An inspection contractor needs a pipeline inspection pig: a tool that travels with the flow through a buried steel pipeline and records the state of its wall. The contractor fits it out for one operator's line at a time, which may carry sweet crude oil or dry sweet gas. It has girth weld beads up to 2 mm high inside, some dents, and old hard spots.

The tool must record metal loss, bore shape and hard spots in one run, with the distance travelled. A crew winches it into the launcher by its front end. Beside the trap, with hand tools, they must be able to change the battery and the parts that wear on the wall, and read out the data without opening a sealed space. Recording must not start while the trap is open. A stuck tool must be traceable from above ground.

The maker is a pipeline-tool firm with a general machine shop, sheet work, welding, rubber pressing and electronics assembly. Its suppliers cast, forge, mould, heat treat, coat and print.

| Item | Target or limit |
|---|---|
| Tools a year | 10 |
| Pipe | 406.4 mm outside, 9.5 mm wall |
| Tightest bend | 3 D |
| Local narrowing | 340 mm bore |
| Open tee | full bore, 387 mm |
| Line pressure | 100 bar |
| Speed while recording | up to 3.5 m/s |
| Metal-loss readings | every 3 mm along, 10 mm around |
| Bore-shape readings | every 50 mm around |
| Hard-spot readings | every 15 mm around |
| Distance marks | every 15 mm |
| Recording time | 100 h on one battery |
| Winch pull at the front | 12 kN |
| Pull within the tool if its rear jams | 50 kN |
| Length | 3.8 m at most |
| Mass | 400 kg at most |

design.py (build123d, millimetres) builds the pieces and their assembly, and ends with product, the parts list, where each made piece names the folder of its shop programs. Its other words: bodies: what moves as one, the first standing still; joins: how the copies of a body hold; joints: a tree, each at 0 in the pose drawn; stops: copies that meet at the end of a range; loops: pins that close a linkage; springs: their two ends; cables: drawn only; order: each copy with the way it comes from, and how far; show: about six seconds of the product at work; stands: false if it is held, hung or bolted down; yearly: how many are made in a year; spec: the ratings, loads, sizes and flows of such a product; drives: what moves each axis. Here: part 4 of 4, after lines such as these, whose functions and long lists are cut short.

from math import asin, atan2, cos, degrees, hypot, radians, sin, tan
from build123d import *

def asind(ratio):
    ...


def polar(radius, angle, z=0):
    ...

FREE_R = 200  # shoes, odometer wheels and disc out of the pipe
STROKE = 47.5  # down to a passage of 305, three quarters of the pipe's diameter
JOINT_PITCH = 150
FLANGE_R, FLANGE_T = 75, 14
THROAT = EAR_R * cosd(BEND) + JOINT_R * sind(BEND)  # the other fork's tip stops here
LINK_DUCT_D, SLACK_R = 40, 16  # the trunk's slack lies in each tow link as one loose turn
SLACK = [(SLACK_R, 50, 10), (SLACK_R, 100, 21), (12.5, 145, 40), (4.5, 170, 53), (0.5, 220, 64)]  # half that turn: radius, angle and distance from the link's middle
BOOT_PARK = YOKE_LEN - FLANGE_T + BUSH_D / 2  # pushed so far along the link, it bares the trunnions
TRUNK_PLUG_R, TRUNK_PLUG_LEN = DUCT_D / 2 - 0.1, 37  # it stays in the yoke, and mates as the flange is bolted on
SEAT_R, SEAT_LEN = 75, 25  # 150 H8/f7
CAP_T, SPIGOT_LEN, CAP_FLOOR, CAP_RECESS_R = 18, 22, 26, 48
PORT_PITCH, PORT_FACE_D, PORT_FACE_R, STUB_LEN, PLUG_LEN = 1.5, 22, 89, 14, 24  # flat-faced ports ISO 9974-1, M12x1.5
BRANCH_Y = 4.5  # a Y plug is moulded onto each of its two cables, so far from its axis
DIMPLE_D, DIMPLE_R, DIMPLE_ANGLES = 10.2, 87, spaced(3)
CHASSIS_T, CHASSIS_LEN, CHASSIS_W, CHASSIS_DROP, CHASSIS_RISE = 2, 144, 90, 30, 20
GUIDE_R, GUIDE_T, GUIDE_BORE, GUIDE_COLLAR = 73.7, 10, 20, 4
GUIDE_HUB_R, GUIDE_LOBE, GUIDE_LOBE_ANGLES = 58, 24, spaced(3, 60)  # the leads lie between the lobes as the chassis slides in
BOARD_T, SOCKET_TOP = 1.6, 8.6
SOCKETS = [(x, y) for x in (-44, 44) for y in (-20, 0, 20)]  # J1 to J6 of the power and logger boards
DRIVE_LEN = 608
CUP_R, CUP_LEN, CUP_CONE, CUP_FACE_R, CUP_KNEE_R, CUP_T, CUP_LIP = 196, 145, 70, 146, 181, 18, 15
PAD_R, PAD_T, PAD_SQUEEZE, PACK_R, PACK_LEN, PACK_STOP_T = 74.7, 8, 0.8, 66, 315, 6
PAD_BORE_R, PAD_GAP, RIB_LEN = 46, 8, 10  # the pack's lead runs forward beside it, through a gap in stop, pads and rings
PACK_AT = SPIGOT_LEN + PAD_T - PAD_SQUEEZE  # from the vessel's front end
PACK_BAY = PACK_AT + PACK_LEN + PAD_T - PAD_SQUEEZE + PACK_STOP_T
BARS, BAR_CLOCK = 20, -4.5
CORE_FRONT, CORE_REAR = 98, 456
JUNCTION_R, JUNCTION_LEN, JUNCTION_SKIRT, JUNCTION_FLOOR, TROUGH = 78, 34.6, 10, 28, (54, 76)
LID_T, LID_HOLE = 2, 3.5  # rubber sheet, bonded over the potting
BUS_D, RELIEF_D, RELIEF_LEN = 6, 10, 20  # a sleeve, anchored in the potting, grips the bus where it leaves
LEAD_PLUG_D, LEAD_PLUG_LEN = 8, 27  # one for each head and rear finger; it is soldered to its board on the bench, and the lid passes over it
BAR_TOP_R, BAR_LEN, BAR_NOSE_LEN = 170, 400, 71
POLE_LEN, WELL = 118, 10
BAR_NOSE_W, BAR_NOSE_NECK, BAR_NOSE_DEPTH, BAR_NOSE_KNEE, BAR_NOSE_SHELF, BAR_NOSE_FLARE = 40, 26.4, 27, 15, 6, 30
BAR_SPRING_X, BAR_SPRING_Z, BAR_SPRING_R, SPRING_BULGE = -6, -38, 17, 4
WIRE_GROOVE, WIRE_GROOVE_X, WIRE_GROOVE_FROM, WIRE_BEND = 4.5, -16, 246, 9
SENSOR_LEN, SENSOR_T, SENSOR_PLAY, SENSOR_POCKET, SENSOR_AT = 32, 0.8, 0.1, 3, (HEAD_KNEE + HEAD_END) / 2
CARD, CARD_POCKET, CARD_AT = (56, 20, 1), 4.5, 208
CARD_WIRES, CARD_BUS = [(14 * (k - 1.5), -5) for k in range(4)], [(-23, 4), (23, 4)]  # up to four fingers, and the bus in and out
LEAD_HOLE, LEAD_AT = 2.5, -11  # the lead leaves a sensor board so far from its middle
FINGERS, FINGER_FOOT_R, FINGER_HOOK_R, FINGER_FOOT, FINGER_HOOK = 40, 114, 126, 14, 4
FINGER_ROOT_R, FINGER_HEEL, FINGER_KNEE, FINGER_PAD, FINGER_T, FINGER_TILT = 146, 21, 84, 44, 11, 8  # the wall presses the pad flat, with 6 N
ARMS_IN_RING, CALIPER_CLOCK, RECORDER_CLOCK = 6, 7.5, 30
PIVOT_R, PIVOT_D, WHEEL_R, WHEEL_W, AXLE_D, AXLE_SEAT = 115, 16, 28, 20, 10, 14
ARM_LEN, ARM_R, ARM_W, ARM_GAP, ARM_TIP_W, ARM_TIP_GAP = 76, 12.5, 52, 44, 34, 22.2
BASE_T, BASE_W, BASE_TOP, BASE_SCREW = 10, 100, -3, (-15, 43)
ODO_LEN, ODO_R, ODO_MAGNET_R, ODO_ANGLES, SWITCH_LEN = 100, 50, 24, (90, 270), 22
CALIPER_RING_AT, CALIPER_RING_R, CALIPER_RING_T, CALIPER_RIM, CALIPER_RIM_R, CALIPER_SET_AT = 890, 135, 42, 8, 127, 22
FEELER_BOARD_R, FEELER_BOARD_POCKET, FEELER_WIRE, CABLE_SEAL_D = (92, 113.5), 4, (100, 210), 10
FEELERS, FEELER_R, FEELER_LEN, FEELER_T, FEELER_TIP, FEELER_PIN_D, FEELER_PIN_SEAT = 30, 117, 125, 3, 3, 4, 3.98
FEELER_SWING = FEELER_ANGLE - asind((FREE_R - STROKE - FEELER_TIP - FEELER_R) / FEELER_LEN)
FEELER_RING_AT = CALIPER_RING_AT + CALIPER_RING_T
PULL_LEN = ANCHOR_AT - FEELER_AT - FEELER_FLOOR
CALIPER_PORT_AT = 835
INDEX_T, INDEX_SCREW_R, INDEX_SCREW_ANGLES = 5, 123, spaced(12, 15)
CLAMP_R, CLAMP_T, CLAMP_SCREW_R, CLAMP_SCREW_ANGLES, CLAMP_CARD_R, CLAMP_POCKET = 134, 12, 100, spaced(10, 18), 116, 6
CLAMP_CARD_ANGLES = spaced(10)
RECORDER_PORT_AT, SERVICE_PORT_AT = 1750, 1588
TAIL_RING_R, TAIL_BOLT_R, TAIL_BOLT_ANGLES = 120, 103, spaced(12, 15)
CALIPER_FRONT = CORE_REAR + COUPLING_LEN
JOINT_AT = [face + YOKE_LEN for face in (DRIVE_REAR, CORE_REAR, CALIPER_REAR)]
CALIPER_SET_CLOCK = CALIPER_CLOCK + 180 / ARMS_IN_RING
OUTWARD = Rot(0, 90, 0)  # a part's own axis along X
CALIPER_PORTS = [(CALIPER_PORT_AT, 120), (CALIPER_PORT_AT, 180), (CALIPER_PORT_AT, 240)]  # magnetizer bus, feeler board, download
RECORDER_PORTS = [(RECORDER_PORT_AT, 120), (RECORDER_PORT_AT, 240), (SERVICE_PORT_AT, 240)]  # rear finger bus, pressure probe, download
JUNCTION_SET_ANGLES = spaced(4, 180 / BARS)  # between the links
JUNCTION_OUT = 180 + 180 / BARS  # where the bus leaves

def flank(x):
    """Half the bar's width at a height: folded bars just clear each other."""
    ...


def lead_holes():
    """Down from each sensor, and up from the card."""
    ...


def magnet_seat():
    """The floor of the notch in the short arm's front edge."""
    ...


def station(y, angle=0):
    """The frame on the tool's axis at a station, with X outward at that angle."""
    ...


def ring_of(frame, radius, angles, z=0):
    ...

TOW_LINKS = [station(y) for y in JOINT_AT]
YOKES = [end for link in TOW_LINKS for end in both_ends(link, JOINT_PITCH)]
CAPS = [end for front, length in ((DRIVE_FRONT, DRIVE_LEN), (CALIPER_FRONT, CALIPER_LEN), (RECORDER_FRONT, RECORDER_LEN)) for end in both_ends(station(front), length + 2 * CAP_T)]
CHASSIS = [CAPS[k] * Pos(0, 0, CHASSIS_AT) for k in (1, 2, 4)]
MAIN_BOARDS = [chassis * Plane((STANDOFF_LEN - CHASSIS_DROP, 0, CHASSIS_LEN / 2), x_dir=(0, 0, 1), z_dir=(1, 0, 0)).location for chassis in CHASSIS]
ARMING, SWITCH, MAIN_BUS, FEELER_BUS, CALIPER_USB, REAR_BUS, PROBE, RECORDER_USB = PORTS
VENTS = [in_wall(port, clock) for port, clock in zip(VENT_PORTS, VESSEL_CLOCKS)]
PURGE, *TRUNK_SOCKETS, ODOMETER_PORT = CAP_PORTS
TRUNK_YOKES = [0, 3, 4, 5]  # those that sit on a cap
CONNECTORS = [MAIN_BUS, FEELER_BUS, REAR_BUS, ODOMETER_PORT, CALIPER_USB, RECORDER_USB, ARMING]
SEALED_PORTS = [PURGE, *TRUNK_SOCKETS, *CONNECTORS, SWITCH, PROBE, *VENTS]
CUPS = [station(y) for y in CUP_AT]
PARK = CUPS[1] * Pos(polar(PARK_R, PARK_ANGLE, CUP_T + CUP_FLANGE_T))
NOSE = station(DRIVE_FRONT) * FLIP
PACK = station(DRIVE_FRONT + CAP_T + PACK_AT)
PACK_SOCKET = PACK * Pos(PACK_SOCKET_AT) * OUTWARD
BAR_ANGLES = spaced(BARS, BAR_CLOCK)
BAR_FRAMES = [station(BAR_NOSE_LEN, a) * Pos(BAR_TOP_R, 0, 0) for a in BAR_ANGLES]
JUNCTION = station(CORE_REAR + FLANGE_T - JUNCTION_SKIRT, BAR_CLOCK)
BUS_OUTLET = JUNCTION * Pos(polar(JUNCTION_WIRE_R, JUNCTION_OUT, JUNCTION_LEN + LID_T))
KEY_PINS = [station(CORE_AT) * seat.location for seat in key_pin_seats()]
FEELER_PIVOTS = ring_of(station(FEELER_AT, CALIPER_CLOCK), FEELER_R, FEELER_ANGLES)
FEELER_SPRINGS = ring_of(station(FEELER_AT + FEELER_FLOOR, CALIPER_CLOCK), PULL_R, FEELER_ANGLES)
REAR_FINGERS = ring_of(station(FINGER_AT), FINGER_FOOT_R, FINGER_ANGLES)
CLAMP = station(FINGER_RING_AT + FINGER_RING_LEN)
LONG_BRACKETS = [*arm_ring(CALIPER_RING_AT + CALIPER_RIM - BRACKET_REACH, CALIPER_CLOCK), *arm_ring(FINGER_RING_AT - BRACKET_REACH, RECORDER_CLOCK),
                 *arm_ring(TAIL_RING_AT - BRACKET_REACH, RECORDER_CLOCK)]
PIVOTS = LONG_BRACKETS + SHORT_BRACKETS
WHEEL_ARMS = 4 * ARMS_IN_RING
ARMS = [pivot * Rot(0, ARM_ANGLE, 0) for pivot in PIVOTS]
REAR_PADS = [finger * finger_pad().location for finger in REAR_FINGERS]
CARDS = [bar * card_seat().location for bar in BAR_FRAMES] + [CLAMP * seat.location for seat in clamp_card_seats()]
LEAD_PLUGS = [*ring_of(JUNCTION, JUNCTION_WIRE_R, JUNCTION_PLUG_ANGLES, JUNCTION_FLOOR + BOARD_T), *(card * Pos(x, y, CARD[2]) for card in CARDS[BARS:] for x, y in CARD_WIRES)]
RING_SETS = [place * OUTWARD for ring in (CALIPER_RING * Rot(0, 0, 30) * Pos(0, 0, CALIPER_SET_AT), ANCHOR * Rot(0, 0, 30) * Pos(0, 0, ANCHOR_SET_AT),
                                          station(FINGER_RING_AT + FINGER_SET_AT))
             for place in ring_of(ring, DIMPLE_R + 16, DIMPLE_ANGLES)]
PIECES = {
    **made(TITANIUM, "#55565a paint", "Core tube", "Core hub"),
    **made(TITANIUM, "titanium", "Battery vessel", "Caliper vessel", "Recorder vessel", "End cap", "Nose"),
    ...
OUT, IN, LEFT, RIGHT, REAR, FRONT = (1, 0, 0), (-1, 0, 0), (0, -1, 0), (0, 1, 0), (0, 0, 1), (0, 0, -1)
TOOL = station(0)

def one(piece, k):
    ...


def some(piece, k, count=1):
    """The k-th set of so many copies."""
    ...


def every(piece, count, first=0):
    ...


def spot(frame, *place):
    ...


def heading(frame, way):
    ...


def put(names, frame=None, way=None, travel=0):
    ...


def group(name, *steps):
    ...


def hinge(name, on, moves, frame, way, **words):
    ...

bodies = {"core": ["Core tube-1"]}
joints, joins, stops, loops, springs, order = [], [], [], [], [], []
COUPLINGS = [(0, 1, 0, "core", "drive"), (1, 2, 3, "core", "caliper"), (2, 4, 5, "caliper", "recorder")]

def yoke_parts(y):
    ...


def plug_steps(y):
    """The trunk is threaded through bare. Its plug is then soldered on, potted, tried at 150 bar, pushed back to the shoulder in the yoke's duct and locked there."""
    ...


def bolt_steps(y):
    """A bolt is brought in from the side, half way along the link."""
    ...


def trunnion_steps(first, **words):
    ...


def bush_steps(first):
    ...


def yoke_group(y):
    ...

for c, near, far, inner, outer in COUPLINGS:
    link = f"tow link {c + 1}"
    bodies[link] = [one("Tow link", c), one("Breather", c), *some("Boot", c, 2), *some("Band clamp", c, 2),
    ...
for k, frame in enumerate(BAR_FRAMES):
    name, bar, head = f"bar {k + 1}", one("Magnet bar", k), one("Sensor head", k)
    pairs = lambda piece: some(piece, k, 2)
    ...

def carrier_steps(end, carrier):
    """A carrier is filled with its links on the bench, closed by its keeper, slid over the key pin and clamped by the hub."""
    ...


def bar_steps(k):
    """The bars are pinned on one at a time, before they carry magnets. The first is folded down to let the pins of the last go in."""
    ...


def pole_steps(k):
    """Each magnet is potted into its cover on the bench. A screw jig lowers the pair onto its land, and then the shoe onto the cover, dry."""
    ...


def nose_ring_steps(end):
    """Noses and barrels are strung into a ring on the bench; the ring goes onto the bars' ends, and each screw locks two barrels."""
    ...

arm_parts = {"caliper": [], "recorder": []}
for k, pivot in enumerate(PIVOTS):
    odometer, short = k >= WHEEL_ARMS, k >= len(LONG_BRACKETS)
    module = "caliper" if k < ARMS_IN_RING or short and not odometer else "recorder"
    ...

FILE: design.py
# ---- feelers
for k, pivot in enumerate(FEELER_PIVOTS):
    name, feeler, magnet, pin = f"feeler {k + 1}", one("Feeler", k), one("Feeler magnet", k), one("Feeler pin", k)
    bodies[name] = [feeler, magnet, pin]
    joins += [[magnet, feeler, "glue"], [pin, feeler, "press"]]
    joints.append(hinge(name, "caliper", name, pivot, LEFT, range=[0, FEELER_SWING]))
    stops += [{"joint": name, "at": at, "between": [feeler, "Feeler ring-1"]} for at in (0, FEELER_SWING)]
    springs.append({"copy": one("Feeler spring", k), "from": [name, spot(FEELER_SPRINGS[k])], "to": ["caliper", spot(FEELER_SPRINGS[k], 0, 0, PULL_LEN)]})
    order.append(group(name, put(feeler), put(pin, pivot, RIGHT, 25), put(magnet, pivot * magnet_seat(), OUT, 5)))

# ---- rear fingers; they read the weak field that the magnetizer leaves in the wall, in which hard spots and cold work show
for k, frame in enumerate(REAR_FINGERS):
    name, finger, sensor, plate = f"rear finger {k + 1}", one("Rear finger", k), one("Rear sensor board", k), one("Rear wear plate", k)
    bodies[name] = [finger, sensor, plate]
    joins += [[sensor, finger, "glue"], [plate, finger, "glue"], [plate, finger, "snap"]]
    root = FINGER_ROOT_R - FINGER_FOOT_R
    rise, run = FREE_R - FINGER_ROOT_R, FINGER_KNEE - FINGER_FOOT / 2
    swing = asind(rise / hypot(rise, run)) - asind((rise - STROKE) / hypot(rise, run))
    joints.append(hinge(name, "recorder", name, frame * Pos(root, 0, FINGER_FOOT / 2), LEFT, range=[0, swing], flexes=finger))  # it bends along its length
    order.append(group(f"finger {k + 1}", put(finger), put(sensor, REAR_PADS[k], REAR, 10), put(plate, REAR_PADS[k], REAR, 15)))

# ---- vessels
CAP_FITTINGS = ["Purge screw-1", *every("Trunk socket", len(TRUNK_SOCKETS)), "Bulkhead connector-4"]
FITTINGS = [*CAP_FITTINGS[:-1], *every("Bulkhead connector", len(CONNECTORS)), "Pressure switch-1", "Pressure probe-1", *every("Relief valve", len(VENTS))]


def seals_of(fitting):
    piece, number = fitting.rsplit("-", 1)
    return [one("Port seal", FITTINGS.index(fitting)), *(some("Trunk seal", int(number) - 1, 2) if piece == "Trunk socket" else [])]


def port_steps(fitting, *plugs):
    """A fitting takes its seals, and is screwed into its port."""
    port, (face, *rings), name = SEALED_PORTS[FITTINGS.index(fitting)], seals_of(fitting), f"port {FITTINGS.index(fitting) + 1}"
    return [group(name, put(fitting), put(face, port, FRONT, 20), *(put(ring, port, REAR, 25) for ring in rings)), *(put(copy, port, REAR, 25) for copy in (f"@{name}", *plugs))]


def cap_parts(k):
    return [one("End cap", k), *some("Cap seal", k, 2), *some("Cap screw", k, 8), CAP_FITTINGS[k]]


def chassis_parts(n):
    counts = {"Chassis": 1, "Grommet": 1, "Guide disc": 1, "Rubber mount": 2, "Mount screw": 2, "Guide screw": 2, "Standoff": 4, "Board screw": 4}
    return [copy for piece, count in counts.items() for copy in some(piece, n, count)]


def cap_steps(k, n=None, board=None):
    """Builds a cap, with chassis n and its board if it carries one, and closes the vessel with it."""
    cap, steps, inside = CAPS[k], [], []
    if board:
        steps = [group(f"chassis {n + 1}", put(one("Chassis", n)), put(one("Grommet", n), cap, FRONT, 10), put(some("Standoff", n, 4), cap, IN, 15),
                       put(one("Guide disc", n), cap, REAR, 15), put(some("Guide screw", n, 2), cap, FRONT, 20), put(board, cap, OUT, 60),
                       put(some("Board screw", n, 4), cap, OUT, 50))]
        inside = [put(some("Rubber mount", n, 2), cap, REAR, 25), put(f"@chassis {n + 1}", cap, REAR, 15), put(some("Mount screw", n, 2), cap, REAR, 15)]
    return [*steps, group(f"cap {k + 1}", put(one("End cap", k)), *(put(seal, cap, REAR, 25) for seal in some("Cap seal", k, 2)),
                          *port_steps(CAP_FITTINGS[k]), *inside),
            put(f"@cap {k + 1}", cap, FRONT, 210 if board else 50), put(some("Cap screw", k, 8), cap, FRONT, 40)]


def set_steps(piece, first, frames):
    return [put(one(piece, first + n), frame, REAR, 50) for n, frame in enumerate(frames)]


def arm_steps(first, count, way, screws):
    return [*(put(f"@arm {k + 1}", TOOL, way, 180) for k in range(first, first + count)), put(screws, TOOL, way, 40)]


def card_connectors(k):
    return every("Lead connector", len(CARD_WIRES), BARS + k * len(CARD_WIRES))


def board_steps(name, board, connectors):
    """Connectors and bus are soldered to a board while both its sides lie open. It is tested, and only then laid in its pocket and potted."""
    return [group(name, put(board), put(connectors, TOOL, REAR, 10)), put(f"@{name}", TOOL, REAR, 20)]


def cup_steps(k, cup):
    return [put(cup, TOOL, FRONT, DRIVE_LEN + CUP_LEN), put(one("Cup ring", k), TOOL, FRONT, DRIVE_LEN), put(some("Cup bolt", k, 12), TOOL, FRONT, 60)]


def flange_steps(k):
    return [put(one("Cup flange", k), TOOL, FRONT, DRIVE_LEN), *set_steps("Flange set screw", 3 * k, [p * OUTWARD for p in ring_of(CUPS[k], 0, DIMPLE_ANGLES)]),
            put(one("Cup circlip", k), TOOL, FRONT, DRIVE_LEN)]


joins += [[one("Cup circlip", k), "Battery vessel-1", "snap"] for k in range(len(CUPS))]
joins += [[one("Standoff", n), one("Chassis", n // 4), "press"] for n in range(12)]
joins += [[pin, "Core tube-1", "press"] for pin in every("Key pin", len(KEY_PINS))]
joins += [[pin, one("Yoke", y), "press"] for n, y in enumerate(TRUNK_YOKES) for pin in some("Guide pin", n, 2)]
joins += [["Junction board-1", "Junction ring-1", "glue"], ["Junction lid-1", "Junction ring-1", "glue"], ["Strain relief-1", "Junction lid-1", "glue"],
          ["Feeler board-1", "Caliper ring-1", "glue"]]
joins += [[copy, "Finger clamp-1", "glue"] for copy in ("Card lid-1", *every("Collector card", len(CLAMP_CARD_ANGLES), BARS))]
joins += [[one("Lead connector", n), "Junction board-1", "solder"] for n in range(BARS)]
joins += [[copy, one("Collector card", BARS + k), "solder"] for k in range(len(CLAMP_CARD_ANGLES)) for copy in card_connectors(k)]
joins += [[one("Battery ring", n), copy, "glue"] for n in range(2) for copy in (one("Battery pad", n), "Battery pack-1")]  # with their gaps in line
joins += [[one("Grommet", n), one("Chassis", n), "snap"] for n in range(len(CHASSIS))] + [["Cable seal-1", "Caliper ring-1", "press"]]
bodies["drive"] = [
    "Battery vessel-1", *cap_parts(0), *cap_parts(1), *chassis_parts(0), "Power board-1", "Battery pack-1", *every("Battery pad", 2), *every("Battery ring", 2),
    "Bulkhead connector-7", "Arming plug-1", "Parking socket-1", "Blanking cap-3", "Pressure switch-1",
    *every("Cup flange", 2), *every("Flange set screw", 6), "Front cup-1", "Rear cup-1",
    *every("Cup ring", 2), *every("Cup bolt", 24), *every("Cup circlip", 2), "Battery stop-1", "Battery plug-1", "Relief valve-1", "Nose-1",
    *every("Nose bolt", 8), "Towing eye-1", "Transmitter-1", *every("Transmitter set screw", 2), *yoke_parts(0)]
bodies["caliper"] = [
    "Caliper vessel-1", *cap_parts(2), *cap_parts(3), *chassis_parts(1), "Logger board-1", *every("Bulkhead connector", 2), *every("Cable plug", 2),
    "Bulkhead connector-5", "Blanking cap-1", "Relief valve-2", "Caliper ring-1",
    "Cable seal-1", *every("Ring set screw", 6), "Feeler board-1", "Feeler ring-1", "Feeler keeper-1", *every("Feeler screw", 10), *every("Feeler spring", FEELERS),
    "Anchor ring-1", "Arm guard-1", *every("Bracket screw", 12), *every("Guard screw", 12), *arm_parts["caliper"], *yoke_parts(3), *yoke_parts(4)]
bodies["recorder"] = [
    "Recorder vessel-1", *cap_parts(4), *cap_parts(5), *chassis_parts(2), "Logger board-2", "Bulkhead connector-3", *every("Y plug", 2), "Pressure probe-1",
    "Bulkhead connector-6", "Blanking cap-2", "Relief valve-3", "Finger ring-1", "Index plate-1", *every("Index screw", len(INDEX_SCREW_ANGLES)),
    *every("Ring set screw", 3, 6), "Finger clamp-1", *every("Collector card", len(CLAMP_CARD_ANGLES), BARS), "Card lid-1", *every("Clamp screw", 10),
    "Tail ring-1", "Tail disc-1", "Tail plate-1", *every("Disc bolt", len(TAIL_BOLT_ANGLES)), *every("Tail bolt", 2), *every("Lead connector", FINGERS, BARS),
    *every("Bracket screw", 24, 12), *every("Odometer screw", 4), *arm_parts["recorder"], *yoke_parts(5)]
for module in ("drive", "caliper", "recorder"):
    bodies[module] += [seal for fitting in FITTINGS if fitting in bodies[module] for seal in seals_of(fitting)]

order += [
    group("nose", put("Nose-1"), put("Transmitter-1", NOSE, FRONT, 140), put("Towing eye-1", NOSE, REAR, 40),
          *set_steps("Transmitter set screw", 0, [p * OUTWARD for p in ring_of(NOSE, 0, (90, 270))])),
    group("battery", put("Battery pack-1"), *(put(one(piece, n), TOOL, way, 40) for n, way in enumerate((FRONT, REAR)) for piece in ("Battery ring", "Battery pad"))),
    group("drive", put("Battery vessel-1"), *flange_steps(1), *port_steps("Relief valve-1"),
          *port_steps("Bulkhead connector-7", "Arming plug-1"), *port_steps("Pressure switch-1"), *(put(name, PARK, REAR, 25) for name in ("Parking socket-1", "Blanking cap-3")),
          *cup_steps(1, "Rear cup-1"), *flange_steps(0), *cup_steps(0, "Front cup-1"), *cap_steps(1, 0, "Power board-1"),
          *(put(name, TOOL, FRONT, PACK_BAY + 15) for name in ("Battery stop-1", "@battery")),
          {"put": ["Battery plug-1"], "path": [heading(PACK, (10, 0, 0)), heading(PACK, (0, 0, -40))]}, *cap_steps(0),
          put("@nose", TOOL, FRONT, 40), put(every("Nose bolt", 8), TOOL, FRONT, 40)),
    group("caliper", put("Caliper vessel-1"), put("Caliper ring-1", TOOL, FRONT, 160), *set_steps("Ring set screw", 0, RING_SETS[:3]),
          put("Cable seal-1", TOOL, FRONT, 30), put("Feeler board-1", TOOL, REAR, 290), put("Feeler ring-1", TOOL, REAR, 290),
          *(put(f"@feeler {k + 1}", TOOL, REAR, 290) for k in range(FEELERS)),
          put("Feeler keeper-1", TOOL, REAR, 290), put(every("Feeler screw", 10), TOOL, REAR, 30), put("Anchor ring-1", TOOL, REAR, 140),
          *set_steps("Ring set screw", 3, RING_SETS[3:6]), *(put(one("Feeler spring", k), frame, OUT, 8) for k, frame in enumerate(FEELER_SPRINGS)),
          put("Arm guard-1", TOOL, REAR, 40), *arm_steps(len(LONG_BRACKETS), ARMS_IN_RING, REAR, every("Guard screw", 12)),
          *arm_steps(0, ARMS_IN_RING, FRONT, every("Bracket screw", 12)), *port_steps("Bulkhead connector-1", "Cable plug-1"),
          *port_steps("Bulkhead connector-2", "Cable plug-2"), *port_steps("Bulkhead connector-5", "Blanking cap-1"),
          *port_steps("Relief valve-2"), *cap_steps(3), *cap_steps(2, 1, "Logger board-1")),
    group("tail ring", put("Tail ring-1"), *arm_steps(2 * ARMS_IN_RING, ARMS_IN_RING, FRONT, every("Bracket screw", 12, 24))),
    group("finger clamp", put("Finger clamp-1"),
          *(step for k in range(len(CLAMP_CARD_ANGLES)) for step in board_steps(f"card {k + 1}", one("Collector card", BARS + k), card_connectors(k))),
          put("Card lid-1", TOOL, REAR, 30)),
    group("finger ring", put("Finger ring-1"), put("Index plate-1", TOOL, REAR, 30), put(every("Index screw", len(INDEX_SCREW_ANGLES)), TOOL, FRONT, 25)),
    group("recorder", put("Recorder vessel-1"), put("@finger ring", TOOL, FRONT, 160), *set_steps("Ring set screw", 6, RING_SETS[6:]),
          *(put(f"@finger {k + 1}", TOOL, REAR, 350) for k in range(FINGERS)), put("@finger clamp", TOOL, REAR, 350),
          put(every("Clamp screw", 10), TOOL, REAR, 30),
          *port_steps("Bulkhead connector-3", "Y plug-1"), *port_steps("Pressure probe-1"),
          *arm_steps(ARMS_IN_RING, ARMS_IN_RING, FRONT, every("Bracket screw", 12, 12)), *port_steps("Bulkhead connector-6", "Blanking cap-2"),
          *port_steps("Relief valve-3"), put("@tail ring", TOOL, REAR, 190), *cap_steps(5), *cap_steps(4, 2, "Logger board-2"),
          put("Tail disc-1", TOOL, REAR, 50), put("Tail plate-1", TOOL, REAR, 30), put(every("Disc bolt", len(TAIL_BOLT_ANGLES)) + every("Tail bolt", 2), TOOL, REAR, 60),
          *arm_steps(WHEEL_ARMS, len(ODO_ANGLES), REAR, every("Odometer screw", 4)), put("Y plug-2", ODOMETER_PORT, REAR, 25)),
    group("junction lid", put("Junction lid-1"), put("Strain relief-1", TOOL, FRONT, 25)),
    group("junction", put("Junction ring-1"), *board_steps("junction board", "Junction board-1", every("Lead connector", BARS)), put("@junction lid", TOOL, REAR, 30),
          *set_steps("Junction set screw", 0, [p * OUTWARD for p in ring_of(JUNCTION, 0, JUNCTION_SET_ANGLES)])),
    put("Core tube-1"), *carrier_steps(0, "Front carrier"), *carrier_steps(1, "Rear carrier"),
    *(step for steps in (bar_steps, pole_steps) for k in range(BARS) for step in steps(k)), *nose_ring_steps(0), *nose_ring_steps(1)]
# The train parts at the caps: with eight bolts out, a module draws off its guide pins and its trunk plug.
# Both boots slide on over the link's far end, before its second yoke. Each neck clamp is tightened before the bolts and the junction ring close round it.
for c, near, far, inner, outer in COUPLINGS:
    away = YOKES[near]
    clamps = lambda *names: {"put": list(names), "in_place": "opened"}
    parked = {one("Boot", far): heading(away, (0, 0, -BOOT_PARK))}
    far_end = [put(one("Boot", far), away, REAR, 90), put(f"@yoke {far + 1}", away, REAR, 100), *trunnion_steps(4 * far, aside=parked),
               *({**step, "aside": parked} for step in plug_steps(far)), clamps(one("Neck clamp", far), *some("Band clamp", c, 2))]
    on_bench, on_tool = ([], [put("@junction", TOOL, REAR, 260), *far_end]) if outer == "caliper" else (far_end, [])  # the junction ring passes the boot, but no yoke
    order += [
        yoke_group(near), yoke_group(far),
        group(f"tow link {c + 1}", put(one("Tow link", c)), put(one("Breather", c), TOW_LINKS[c], IN, 15), *bush_steps(4 * near + 2), *bush_steps(4 * far + 2),
              *(step for y in (near, far) for step in (put(one("Cross block", y), YOKES[y], FRONT, 50), *trunnion_steps(4 * y + 2))),
              put(f"@yoke {near + 1}", away, FRONT, 60), *trunnion_steps(4 * near), *plug_steps(near),
              put(one("Boot", near), away, REAR, 245), clamps(one("Neck clamp", near)), *on_bench),
        put(f"@tow link {c + 1}", away, REAR, 120), *bolt_steps(near), *on_tool, put(f"@{outer}", away, REAR, 70), *bolt_steps(far)]


# ---- cables
def via(body, frame, place, way):
    return [body, spot(frame, *place), heading(frame, Vector(way).normalized())]


def round_tool(body, radius, angle, y, way):
    return via(body, station(y, angle), (radius, 0, 0), way)


def cable(d, *points):
    return {"d": d, "finish": "black rubber", "through": list(points)}


def at_plug(body, port, way=FRONT, length=PLUG_LEN):
    return via(body, port, (0, 0, length), way)


def at_branch(port, side):
    return at_plug("recorder", port * Pos(0, side * BRANCH_Y, 0))


def off_stub(body, port):
    return via(body, port, (0, 0, -STUB_LEN), FRONT)


def wound(body, frame, start, end):
    """Points along a helix about a frame's Z, from one (radius, angle, z) to another."""
    count = round(abs(end[1] - start[1]) / 60)
    step, points = (Vector(end) - Vector(start)) / count, []
    for k in range(count + 1):
        radius, angle, z = Vector(start) + step * k
        points.append(via(body, frame * Rot(0, 0, angle), (radius, 0, z), (step.X, radius * radians(step.Y), step.Z)))
    return points


def through_coupling(c, ahead, behind):
    """The turn in the link pays out when the joints bend, and when a plug is drawn out of its yoke."""
    half, count = JOINT_PITCH / 2, 12
    middle = TOW_LINKS[c] * Pos(0, 0, half)
    places = [(0, 0, -half), *(polar(r, -a, -z) for r, a, z in SLACK[::-1]), (SLACK_R, 0, 0), *(polar(*place) for place in SLACK), (0, 0, half)]
    turn = Spline(places, tangents=(REAR, REAR), tangent_scalars=(1, 1))
    holders = [f"cross {2 * c + 1}"] * 2 + [f"tow link {c + 1}"] * (count - 3) + [f"cross {2 * c + 2}"] * 2
    return [via(ahead, middle, (0, 0, -half - THROAT), REAR), *(via(body, middle, turn @ (k / count), turn % (k / count)) for k, body in enumerate(holders)),
            via(behind, middle, (0, 0, half + THROAT), REAR)]


def to_socket(body, n, j):
    return via(body, MAIN_BOARDS[n], (*SOCKETS[j - 1], SOCKET_TOP), FRONT)


def from_cap(body, n, port):
    """From the connector of the chassis' own cap to J2."""
    return cable(4, off_stub(body, port), via(body, CHASSIS[n], (2, 0, 12), REAR), to_socket(body, n, 2))


def along_wall(body, n, port):
    """A lead turns from its port into the gap between two lobes of the guide disc. Gives its points, and its angle and depth in the chassis' frame."""
    x, y, z = (CHASSIS[n].inverse() * port).position
    angle = degrees(atan2(y, x))
    return [off_stub(body, port), via(body, CHASSIS[n], polar(LEAD_R, angle, z + LEAD_BEND), REAR)], angle, z + LEAD_BEND


def from_port(body, n, port, j):
    """From a port beside the chassis. The lead is plugged in with the chassis drawn out by 120, and folds into a bight as that slides home."""
    points, angle, z = along_wall(body, n, port)
    side, deep = (1 if angle > 0 else -1), CHASSIS_LEN / 2 + SOCKETS[j - 1][0]
    if deep > CHASSIS_LEN / 2:  # the way to a far socket is long enough as it is
        bight = [via(body, CHASSIS[n], (0, side * 44, z + 40), (1, -side * 0.4, 1)), via(body, CHASSIS[n], (10, side * 26, deep - 14), (0, -side * 0.5, 1))]
    else:
        bight = [via(body, CHASSIS[n], polar(LEAD_R, angle, 85), REAR), via(body, CHASSIS[n] * Rot(0, 0, side * 90), (LEAD_R, 0, 125), (0, -side, 0)),
                 via(body, CHASSIS[n], (32, side * 34, 85), FRONT)]
    return cable(3, *points, *bight, to_socket(body, n, j))


def over_guide(body, n, j):
    """Between the two upper lobes of the guide disc, and down to a socket."""
    angle = -(1 if SOCKETS[j - 1][0] > 0 else 1.6) * SOCKETS[j - 1][1]
    return [*(via(body, CHASSIS[n], polar(LEAD_R, angle, z), FRONT) for z in (CHASSIS_LEN + GUIDE_T + 2, CHASSIS_LEN - 2)), to_socket(body, n, j)]


def from_deep_port(body, n, port, j):
    """From a port behind the guide disc, with a bight long enough to reach out of the vessel's mouth."""
    points, angle, z = along_wall(body, n, port)
    turn = z + (40 if angle > 0 else 55)
    return cable(3, *points, via(body, CHASSIS[n], (10, 30 if angle > 0 else -15, turn), (1, -0.2 if angle > 0 else 0.8, 0)), *over_guide(body, n, j))


def from_far_cap(body, n, port, j):
    """From the other cap, with one turn of slack."""
    cap = (CHASSIS[n].inverse() * port).position.Z
    return cable(4, off_stub(body, port), via(body, port, (0, 0, -CAP_FLOOR), FRONT), *wound(body, CHASSIS[n], (30, -420, cap - 75), (LEAD_R, -60, cap - 170)),
                 *over_guide(body, n, j))


def battery_lead():
    """From the plug on the pack's face, back along its side, and with one turn of slack to J4."""
    beside, ahead = SEAT_R - 2.5, PAD_T - PAD_SQUEEZE - 2.5
    rib = PACK_BAY - PACK_AT + RIB_LEN
    return cable(4, at_plug("drive", PACK_SOCKET, REAR), *(via("drive", PACK, (x, 0, -ahead), OUT) for x in (PAD_BORE_R - 2, beside - LEAD_BEND)),
                 *(via("drive", PACK, (beside, 0, z), REAR) for z in (LEAD_BEND - ahead, PACK_LEN - 4)), via("drive", PACK, (LEAD_R + 1, 0, rib - 5), (-0.3, 0, 1)),
                 *wound("drive", PACK, (48, 45, rib + 16), (52, 300, rib + 30)), *over_guide("drive", 0, 4))


def head_cables(k):
    body, frame, angle = f"bar {k + 1}", BAR_FRAMES[k], BAR_ANGLES[k]
    groove, card, lid = flank(WIRE_GROOVE_X) - WIRE_GROOVE / 2, CARD_POCKET - WELL, CORE_REAR + FLANGE_T - JUNCTION_SKIRT
    leads = [cable(1.8, *(via(f"fingers {k + 1}", frame * top.location, (0, 0, -depth), FRONT) for depth in (SENSOR_POCKET, 12)),
                   via(body, frame * low.location, (0, 0, -WELL), REAR), via(body, frame * low.location, (0, 0, -CARD_POCKET), REAR))
             for top, low in zip(lead_holes()[:3], lead_holes()[3:])]
    return [*leads, cable(
        3, via(body, frame, (card - 2.5, CARD_BUS[1][1], CARD_AT + CARD_BUS[1][0]), (0, 0.7, 0.7)), via(body, frame, (1 - WELL, groove + 0.6, WIRE_GROOVE_FROM), (-1, 0.3, 1)),
        via(body, frame, (WIRE_GROOVE_X, groove, WIRE_GROOVE_FROM + 12), REAR), via(body, frame, (WIRE_GROOVE_X, groove + 0.7, BAR_LEN), REAR),
        via(body, frame, (-BAR_NOSE_DEPTH, groove + 1, BAR_LEN - BAR_SPRING_Z), REAR), via(body, frame, (-2, groove, BAR_LEN + BAR_NOSE_LEN + 35), REAR),
        round_tool("core", 125, angle, lid + 150, IN), via("core", LEAD_PLUGS[k], (0, 0, LEAD_PLUG_LEN), FRONT))]


def on_card(k, place, height, way):
    return via("recorder", CARDS[BARS + k % len(CLAMP_CARD_ANGLES)], (*place, height), way)


def off_card(k, place):
    return [on_card(k, place, CARD[2], REAR), on_card(k, place, CLAMP_POCKET + LID_T, REAR)]


def onto_card(k, place):
    return [on_card(k, place, CLAMP_POCKET + LID_T, FRONT), on_card(k, place, CARD[2], FRONT)]


def finger_lead(k):
    return cable(1.8, *(via(f"rear finger {k + 1}", REAR_PADS[k], (LEAD_AT, 0, -depth), FRONT) for depth in (SENSOR_POCKET, FINGER_T + 1)),
                 via(f"rear finger {k + 1}", REAR_FINGERS[k], (28, 0, 82), (-1, 0, -1)), via("recorder", LEAD_PLUGS[BARS + k], (0, 0, LEAD_PLUG_LEN), FRONT))


def card_link(k):
    over = round_tool("recorder", CLAMP_CARD_R - 3, CLAMP_CARD_ANGLES[k] + 18, CLAMP.position.Y + CLAMP_T + 16, RIGHT)
    return cable(3, *off_card(k, CARD_BUS[1]), over, *onto_card(k + 1, CARD_BUS[0]))


def odometer_lead(k, side):
    tail = (0, ARM_TIP_GAP / 2 + SWITCH_LEN, ODO_LEN - ODO_MAGNET_R)
    return cable(3, via(f"arm {k + 1}", ARMS[k], tail, RIGHT), via(f"arm {k + 1}", ARMS[k], (0, 48, 50), FRONT), via("recorder", PIVOTS[k], (-28, 44, 22), IN),
                 at_branch(ODOMETER_PORT, side))


LEAD_R, LEAD_BEND = GUIDE_HUB_R + 4, 14
PORT_CARDS, FAR_CARD = (3, 4), 8  # the rear cards form two chains of five, which start on each side of their port
BUS_ANGLE, BUS_PORT, FEELER_PORT = BAR_CLOCK + JUNCTION_OUT, *(CALIPER_SET_CLOCK + a for y, a in CALIPER_PORTS[:2])
BUS_COIL = (57, BUS_ANGLE + 35, JOINT_AT[1] + 10), (74, BUS_PORT + 675, JOINT_AT[1] + JOINT_PITCH + 20)  # wound round the coupling, it keeps its length in a bend

# Rails. The pig has no motor: the flow pushes its cups. The transmitter runs on its own cells, whatever the rest does.
#   28.8 V, 2 A fuse, 0.7 A: battery pack -> power board J4 -> J3, through the arming plug -> the board's switch -> J2: trunk with RS-485
#     -> caliper logger J2, J5 -> recorder logger J2
#     The arming plug carries the whole current, so pulling it parts the battery from everything. Its socket has no return, the pack floats against the vessel,
#     and the parked cap then seals it. Once armed, the pressure switch (J1) closes the board's switch; the loggers hold that through dips of pressure,
#     and let go when their files are shut. In the workshop a USB cable at a download port holds it in the same way.
#   3.3 V, 0.5 A: each logger's own converter for processor and card; a coin cell keeps its clock. J6 -> download port, USB 2.0 at 25 MB/s
#   5 V, 5 A: a second converter on each logger for the sensors, with a resettable fuse at every output, head and finger
#     A sensor board makes its own 3.3 V and is allowed 27 mA (39 at most), a collector card 12.
#     caliper logger J1 -> junction board -> 20 collector cards -> 60 sensor boards, 1.9 A (2.6);  J3 -> feeler board, 0.23 A (0.35)
#     recorder logger J1 -> 10 collector cards -> 40 rear sensor boards, 1.2 A (1.7);  J3 -> two odometer switches;  J4 -> pressure probe
#   The loggers' leads end in keyed JST XH plugs, one size to a pin-out: trunk (J2, J5) 8 pins, J1 9, J3 6, J4 5, J6 4.
#   J1 has two RS-485 pairs at 2.5 Mbaud, each for half a ring. At each scan a card sends the radial field of all its tracks, and the axial field of one in turn:
#     100 values of 12 bits with polls and checksums are 180 bytes or 720 us, every 2.9 mm at 4 m/s.
CABLES = [
    cable(7, at_plug("drive", TRUNK_SOCKETS[0], REAR, TRUNK_PLUG_LEN), *through_coupling(0, "drive", "core"), *through_coupling(1, "core", "caliper"),
          at_plug("caliper", TRUNK_SOCKETS[1], FRONT, TRUNK_PLUG_LEN)),
    cable(7, at_plug("caliper", TRUNK_SOCKETS[2], REAR, TRUNK_PLUG_LEN), *through_coupling(2, "caliper", "recorder"), at_plug("recorder", TRUNK_SOCKETS[3], FRONT, TRUNK_PLUG_LEN)),
    from_cap("drive", 0, TRUNK_SOCKETS[0]), from_port("drive", 0, ARMING, 3), from_port("drive", 0, SWITCH, 1), battery_lead(),
    from_cap("caliper", 1, TRUNK_SOCKETS[1]), from_far_cap("caliper", 1, TRUNK_SOCKETS[2], 5),
    *(from_port("caliper", 1, port, j) for port, j in ((MAIN_BUS, 1), (FEELER_BUS, 3), (CALIPER_USB, 6))),
    from_cap("recorder", 2, TRUNK_SOCKETS[3]), from_far_cap("recorder", 2, ODOMETER_PORT, 3), from_port("recorder", 2, RECORDER_USB, 6),
    from_deep_port("recorder", 2, REAR_BUS, 1), from_deep_port("recorder", 2, PROBE, 4),
    *(lead for k in range(BARS) for lead in head_cables(k)),
    cable(BUS_D, *(via("core", BUS_OUTLET, (0, 0, z), REAR) for z in (JUNCTION_FLOOR + BOARD_T - JUNCTION_LEN - LID_T, RELIEF_LEN)),
          *wound("tow link 2", TOOL, *BUS_COIL), round_tool("caliper", 104, BUS_PORT, CALIPER_FRONT - 16, (0.3, 0, 1)),
          round_tool("caliper", 134, BUS_PORT, CALIPER_PORT_AT - 21, REAR), at_plug("caliper", MAIN_BUS)),
    cable(5, *(round_tool("caliper", FEELER_WIRE[0], FEELER_PORT, y, FRONT) for y in (FEELER_RING_AT - FEELER_BOARD_POCKET, CALIPER_RING_AT + CALIPER_RIM - BASE_T)),
          round_tool("caliper", 130, FEELER_PORT, CALIPER_PORT_AT + 17, FRONT), at_plug("caliper", FEELER_BUS)),
    *(finger_lead(k) for k in range(FINGERS)), *(card_link(k) for k in range(len(CLAMP_CARD_ANGLES)) if k not in (PORT_CARDS[0], FAR_CARD)),
    *(cable(3, *off_card(k, place), round_tool("recorder", 126, RECORDER_PORTS[0][1] + 4 + 2 * side, RECORDER_PORT_AT - 11, (0, -0.6, 1)), at_branch(REAR_BUS, side))
      for k, place, side in zip(PORT_CARDS, CARD_BUS[::-1], (-1, 1))),
    odometer_lead(WHEEL_ARMS, 1), odometer_lead(WHEEL_ARMS + 1, -1)]


def folded(kind, share, pitch=1):
    """Every joint of a kind, or every second one, at a share of its range."""
    ranges = [(j["name"], j["range"][1]) for j in joints if j["name"].rstrip("0123456789 ") == kind]
    return {name: round(share * most, 1) for name, most in ranges[::pitch]}


def rolled(distance):
    return {f"wheel {k + 1}": round(degrees(distance / (WHEEL_R if k < WHEEL_ARMS else ODO_R))) for k in range(len(PIVOTS))}


def bent(kind, angle):
    return {f"{kind} {y + 1}": angle * (-1 if y < 2 else 1) for y in range(len(YOKES))}

def in_bore(inside=True):
    shares = {"bar": 0.2, "fingers": 0.75, "arm": 0.04, "feeler": 0.55, "rear finger": 0.15}  # of each range, which the wall takes
    return {name: value for kind, share in shares.items() for name, value in folded(kind, share * inside).items()}


SHOW = [{"move": {**in_bore(), **rolled(60)}, "seconds": 1},
        {"move": {**folded("bar", 0.9, 2), **folded("arm", 0.9), **folded("feeler", 0.9), **folded("rear finger", 0.9), **folded("fingers", 0.9, 2), **rolled(150)},
         "seconds": 1.5},
        {"move": {**in_bore(), **bent("yaw", 18), **rolled(250)}, "seconds": 1.5},
        {"move": {**bent("yaw", 0), **bent("pitch", 8), **rolled(320)}, "seconds": 1},
        {"move": {**in_bore(False), **bent("pitch", 0), **rolled(352)}, "seconds": 1}]

product = {
    "name": "In-line inspection pig, 16 inch", "yearly": 10, "pieces": PIECES,
    "bodies": bodies, "joins": joins, "joints": joints, "stops": stops, "loops": loops, "springs": springs,
    "drives": [],  # the flow drives it, and the wall moves every axis
    "cables": CABLES, "order": order, "show": SHOW,
    "stands": False,  # the pipe's wall holds it all round
    "spec": {"grams": 320000,
             "volts": 28.8, "watts": 20, "run_hours": 100,
             "loads": [{"on": "Towing eye-1", "newtons": 12000, "way": [0, -1, 0]}, {"on": "Yoke-1", "newtons": 50000, "way": [0, -1, 0]},
                       *({"in": f"{module} vessel-1", "bar": 100} for module in ("Battery", "Caliper", "Recorder"))]},  # the 100 bar press from outside
}
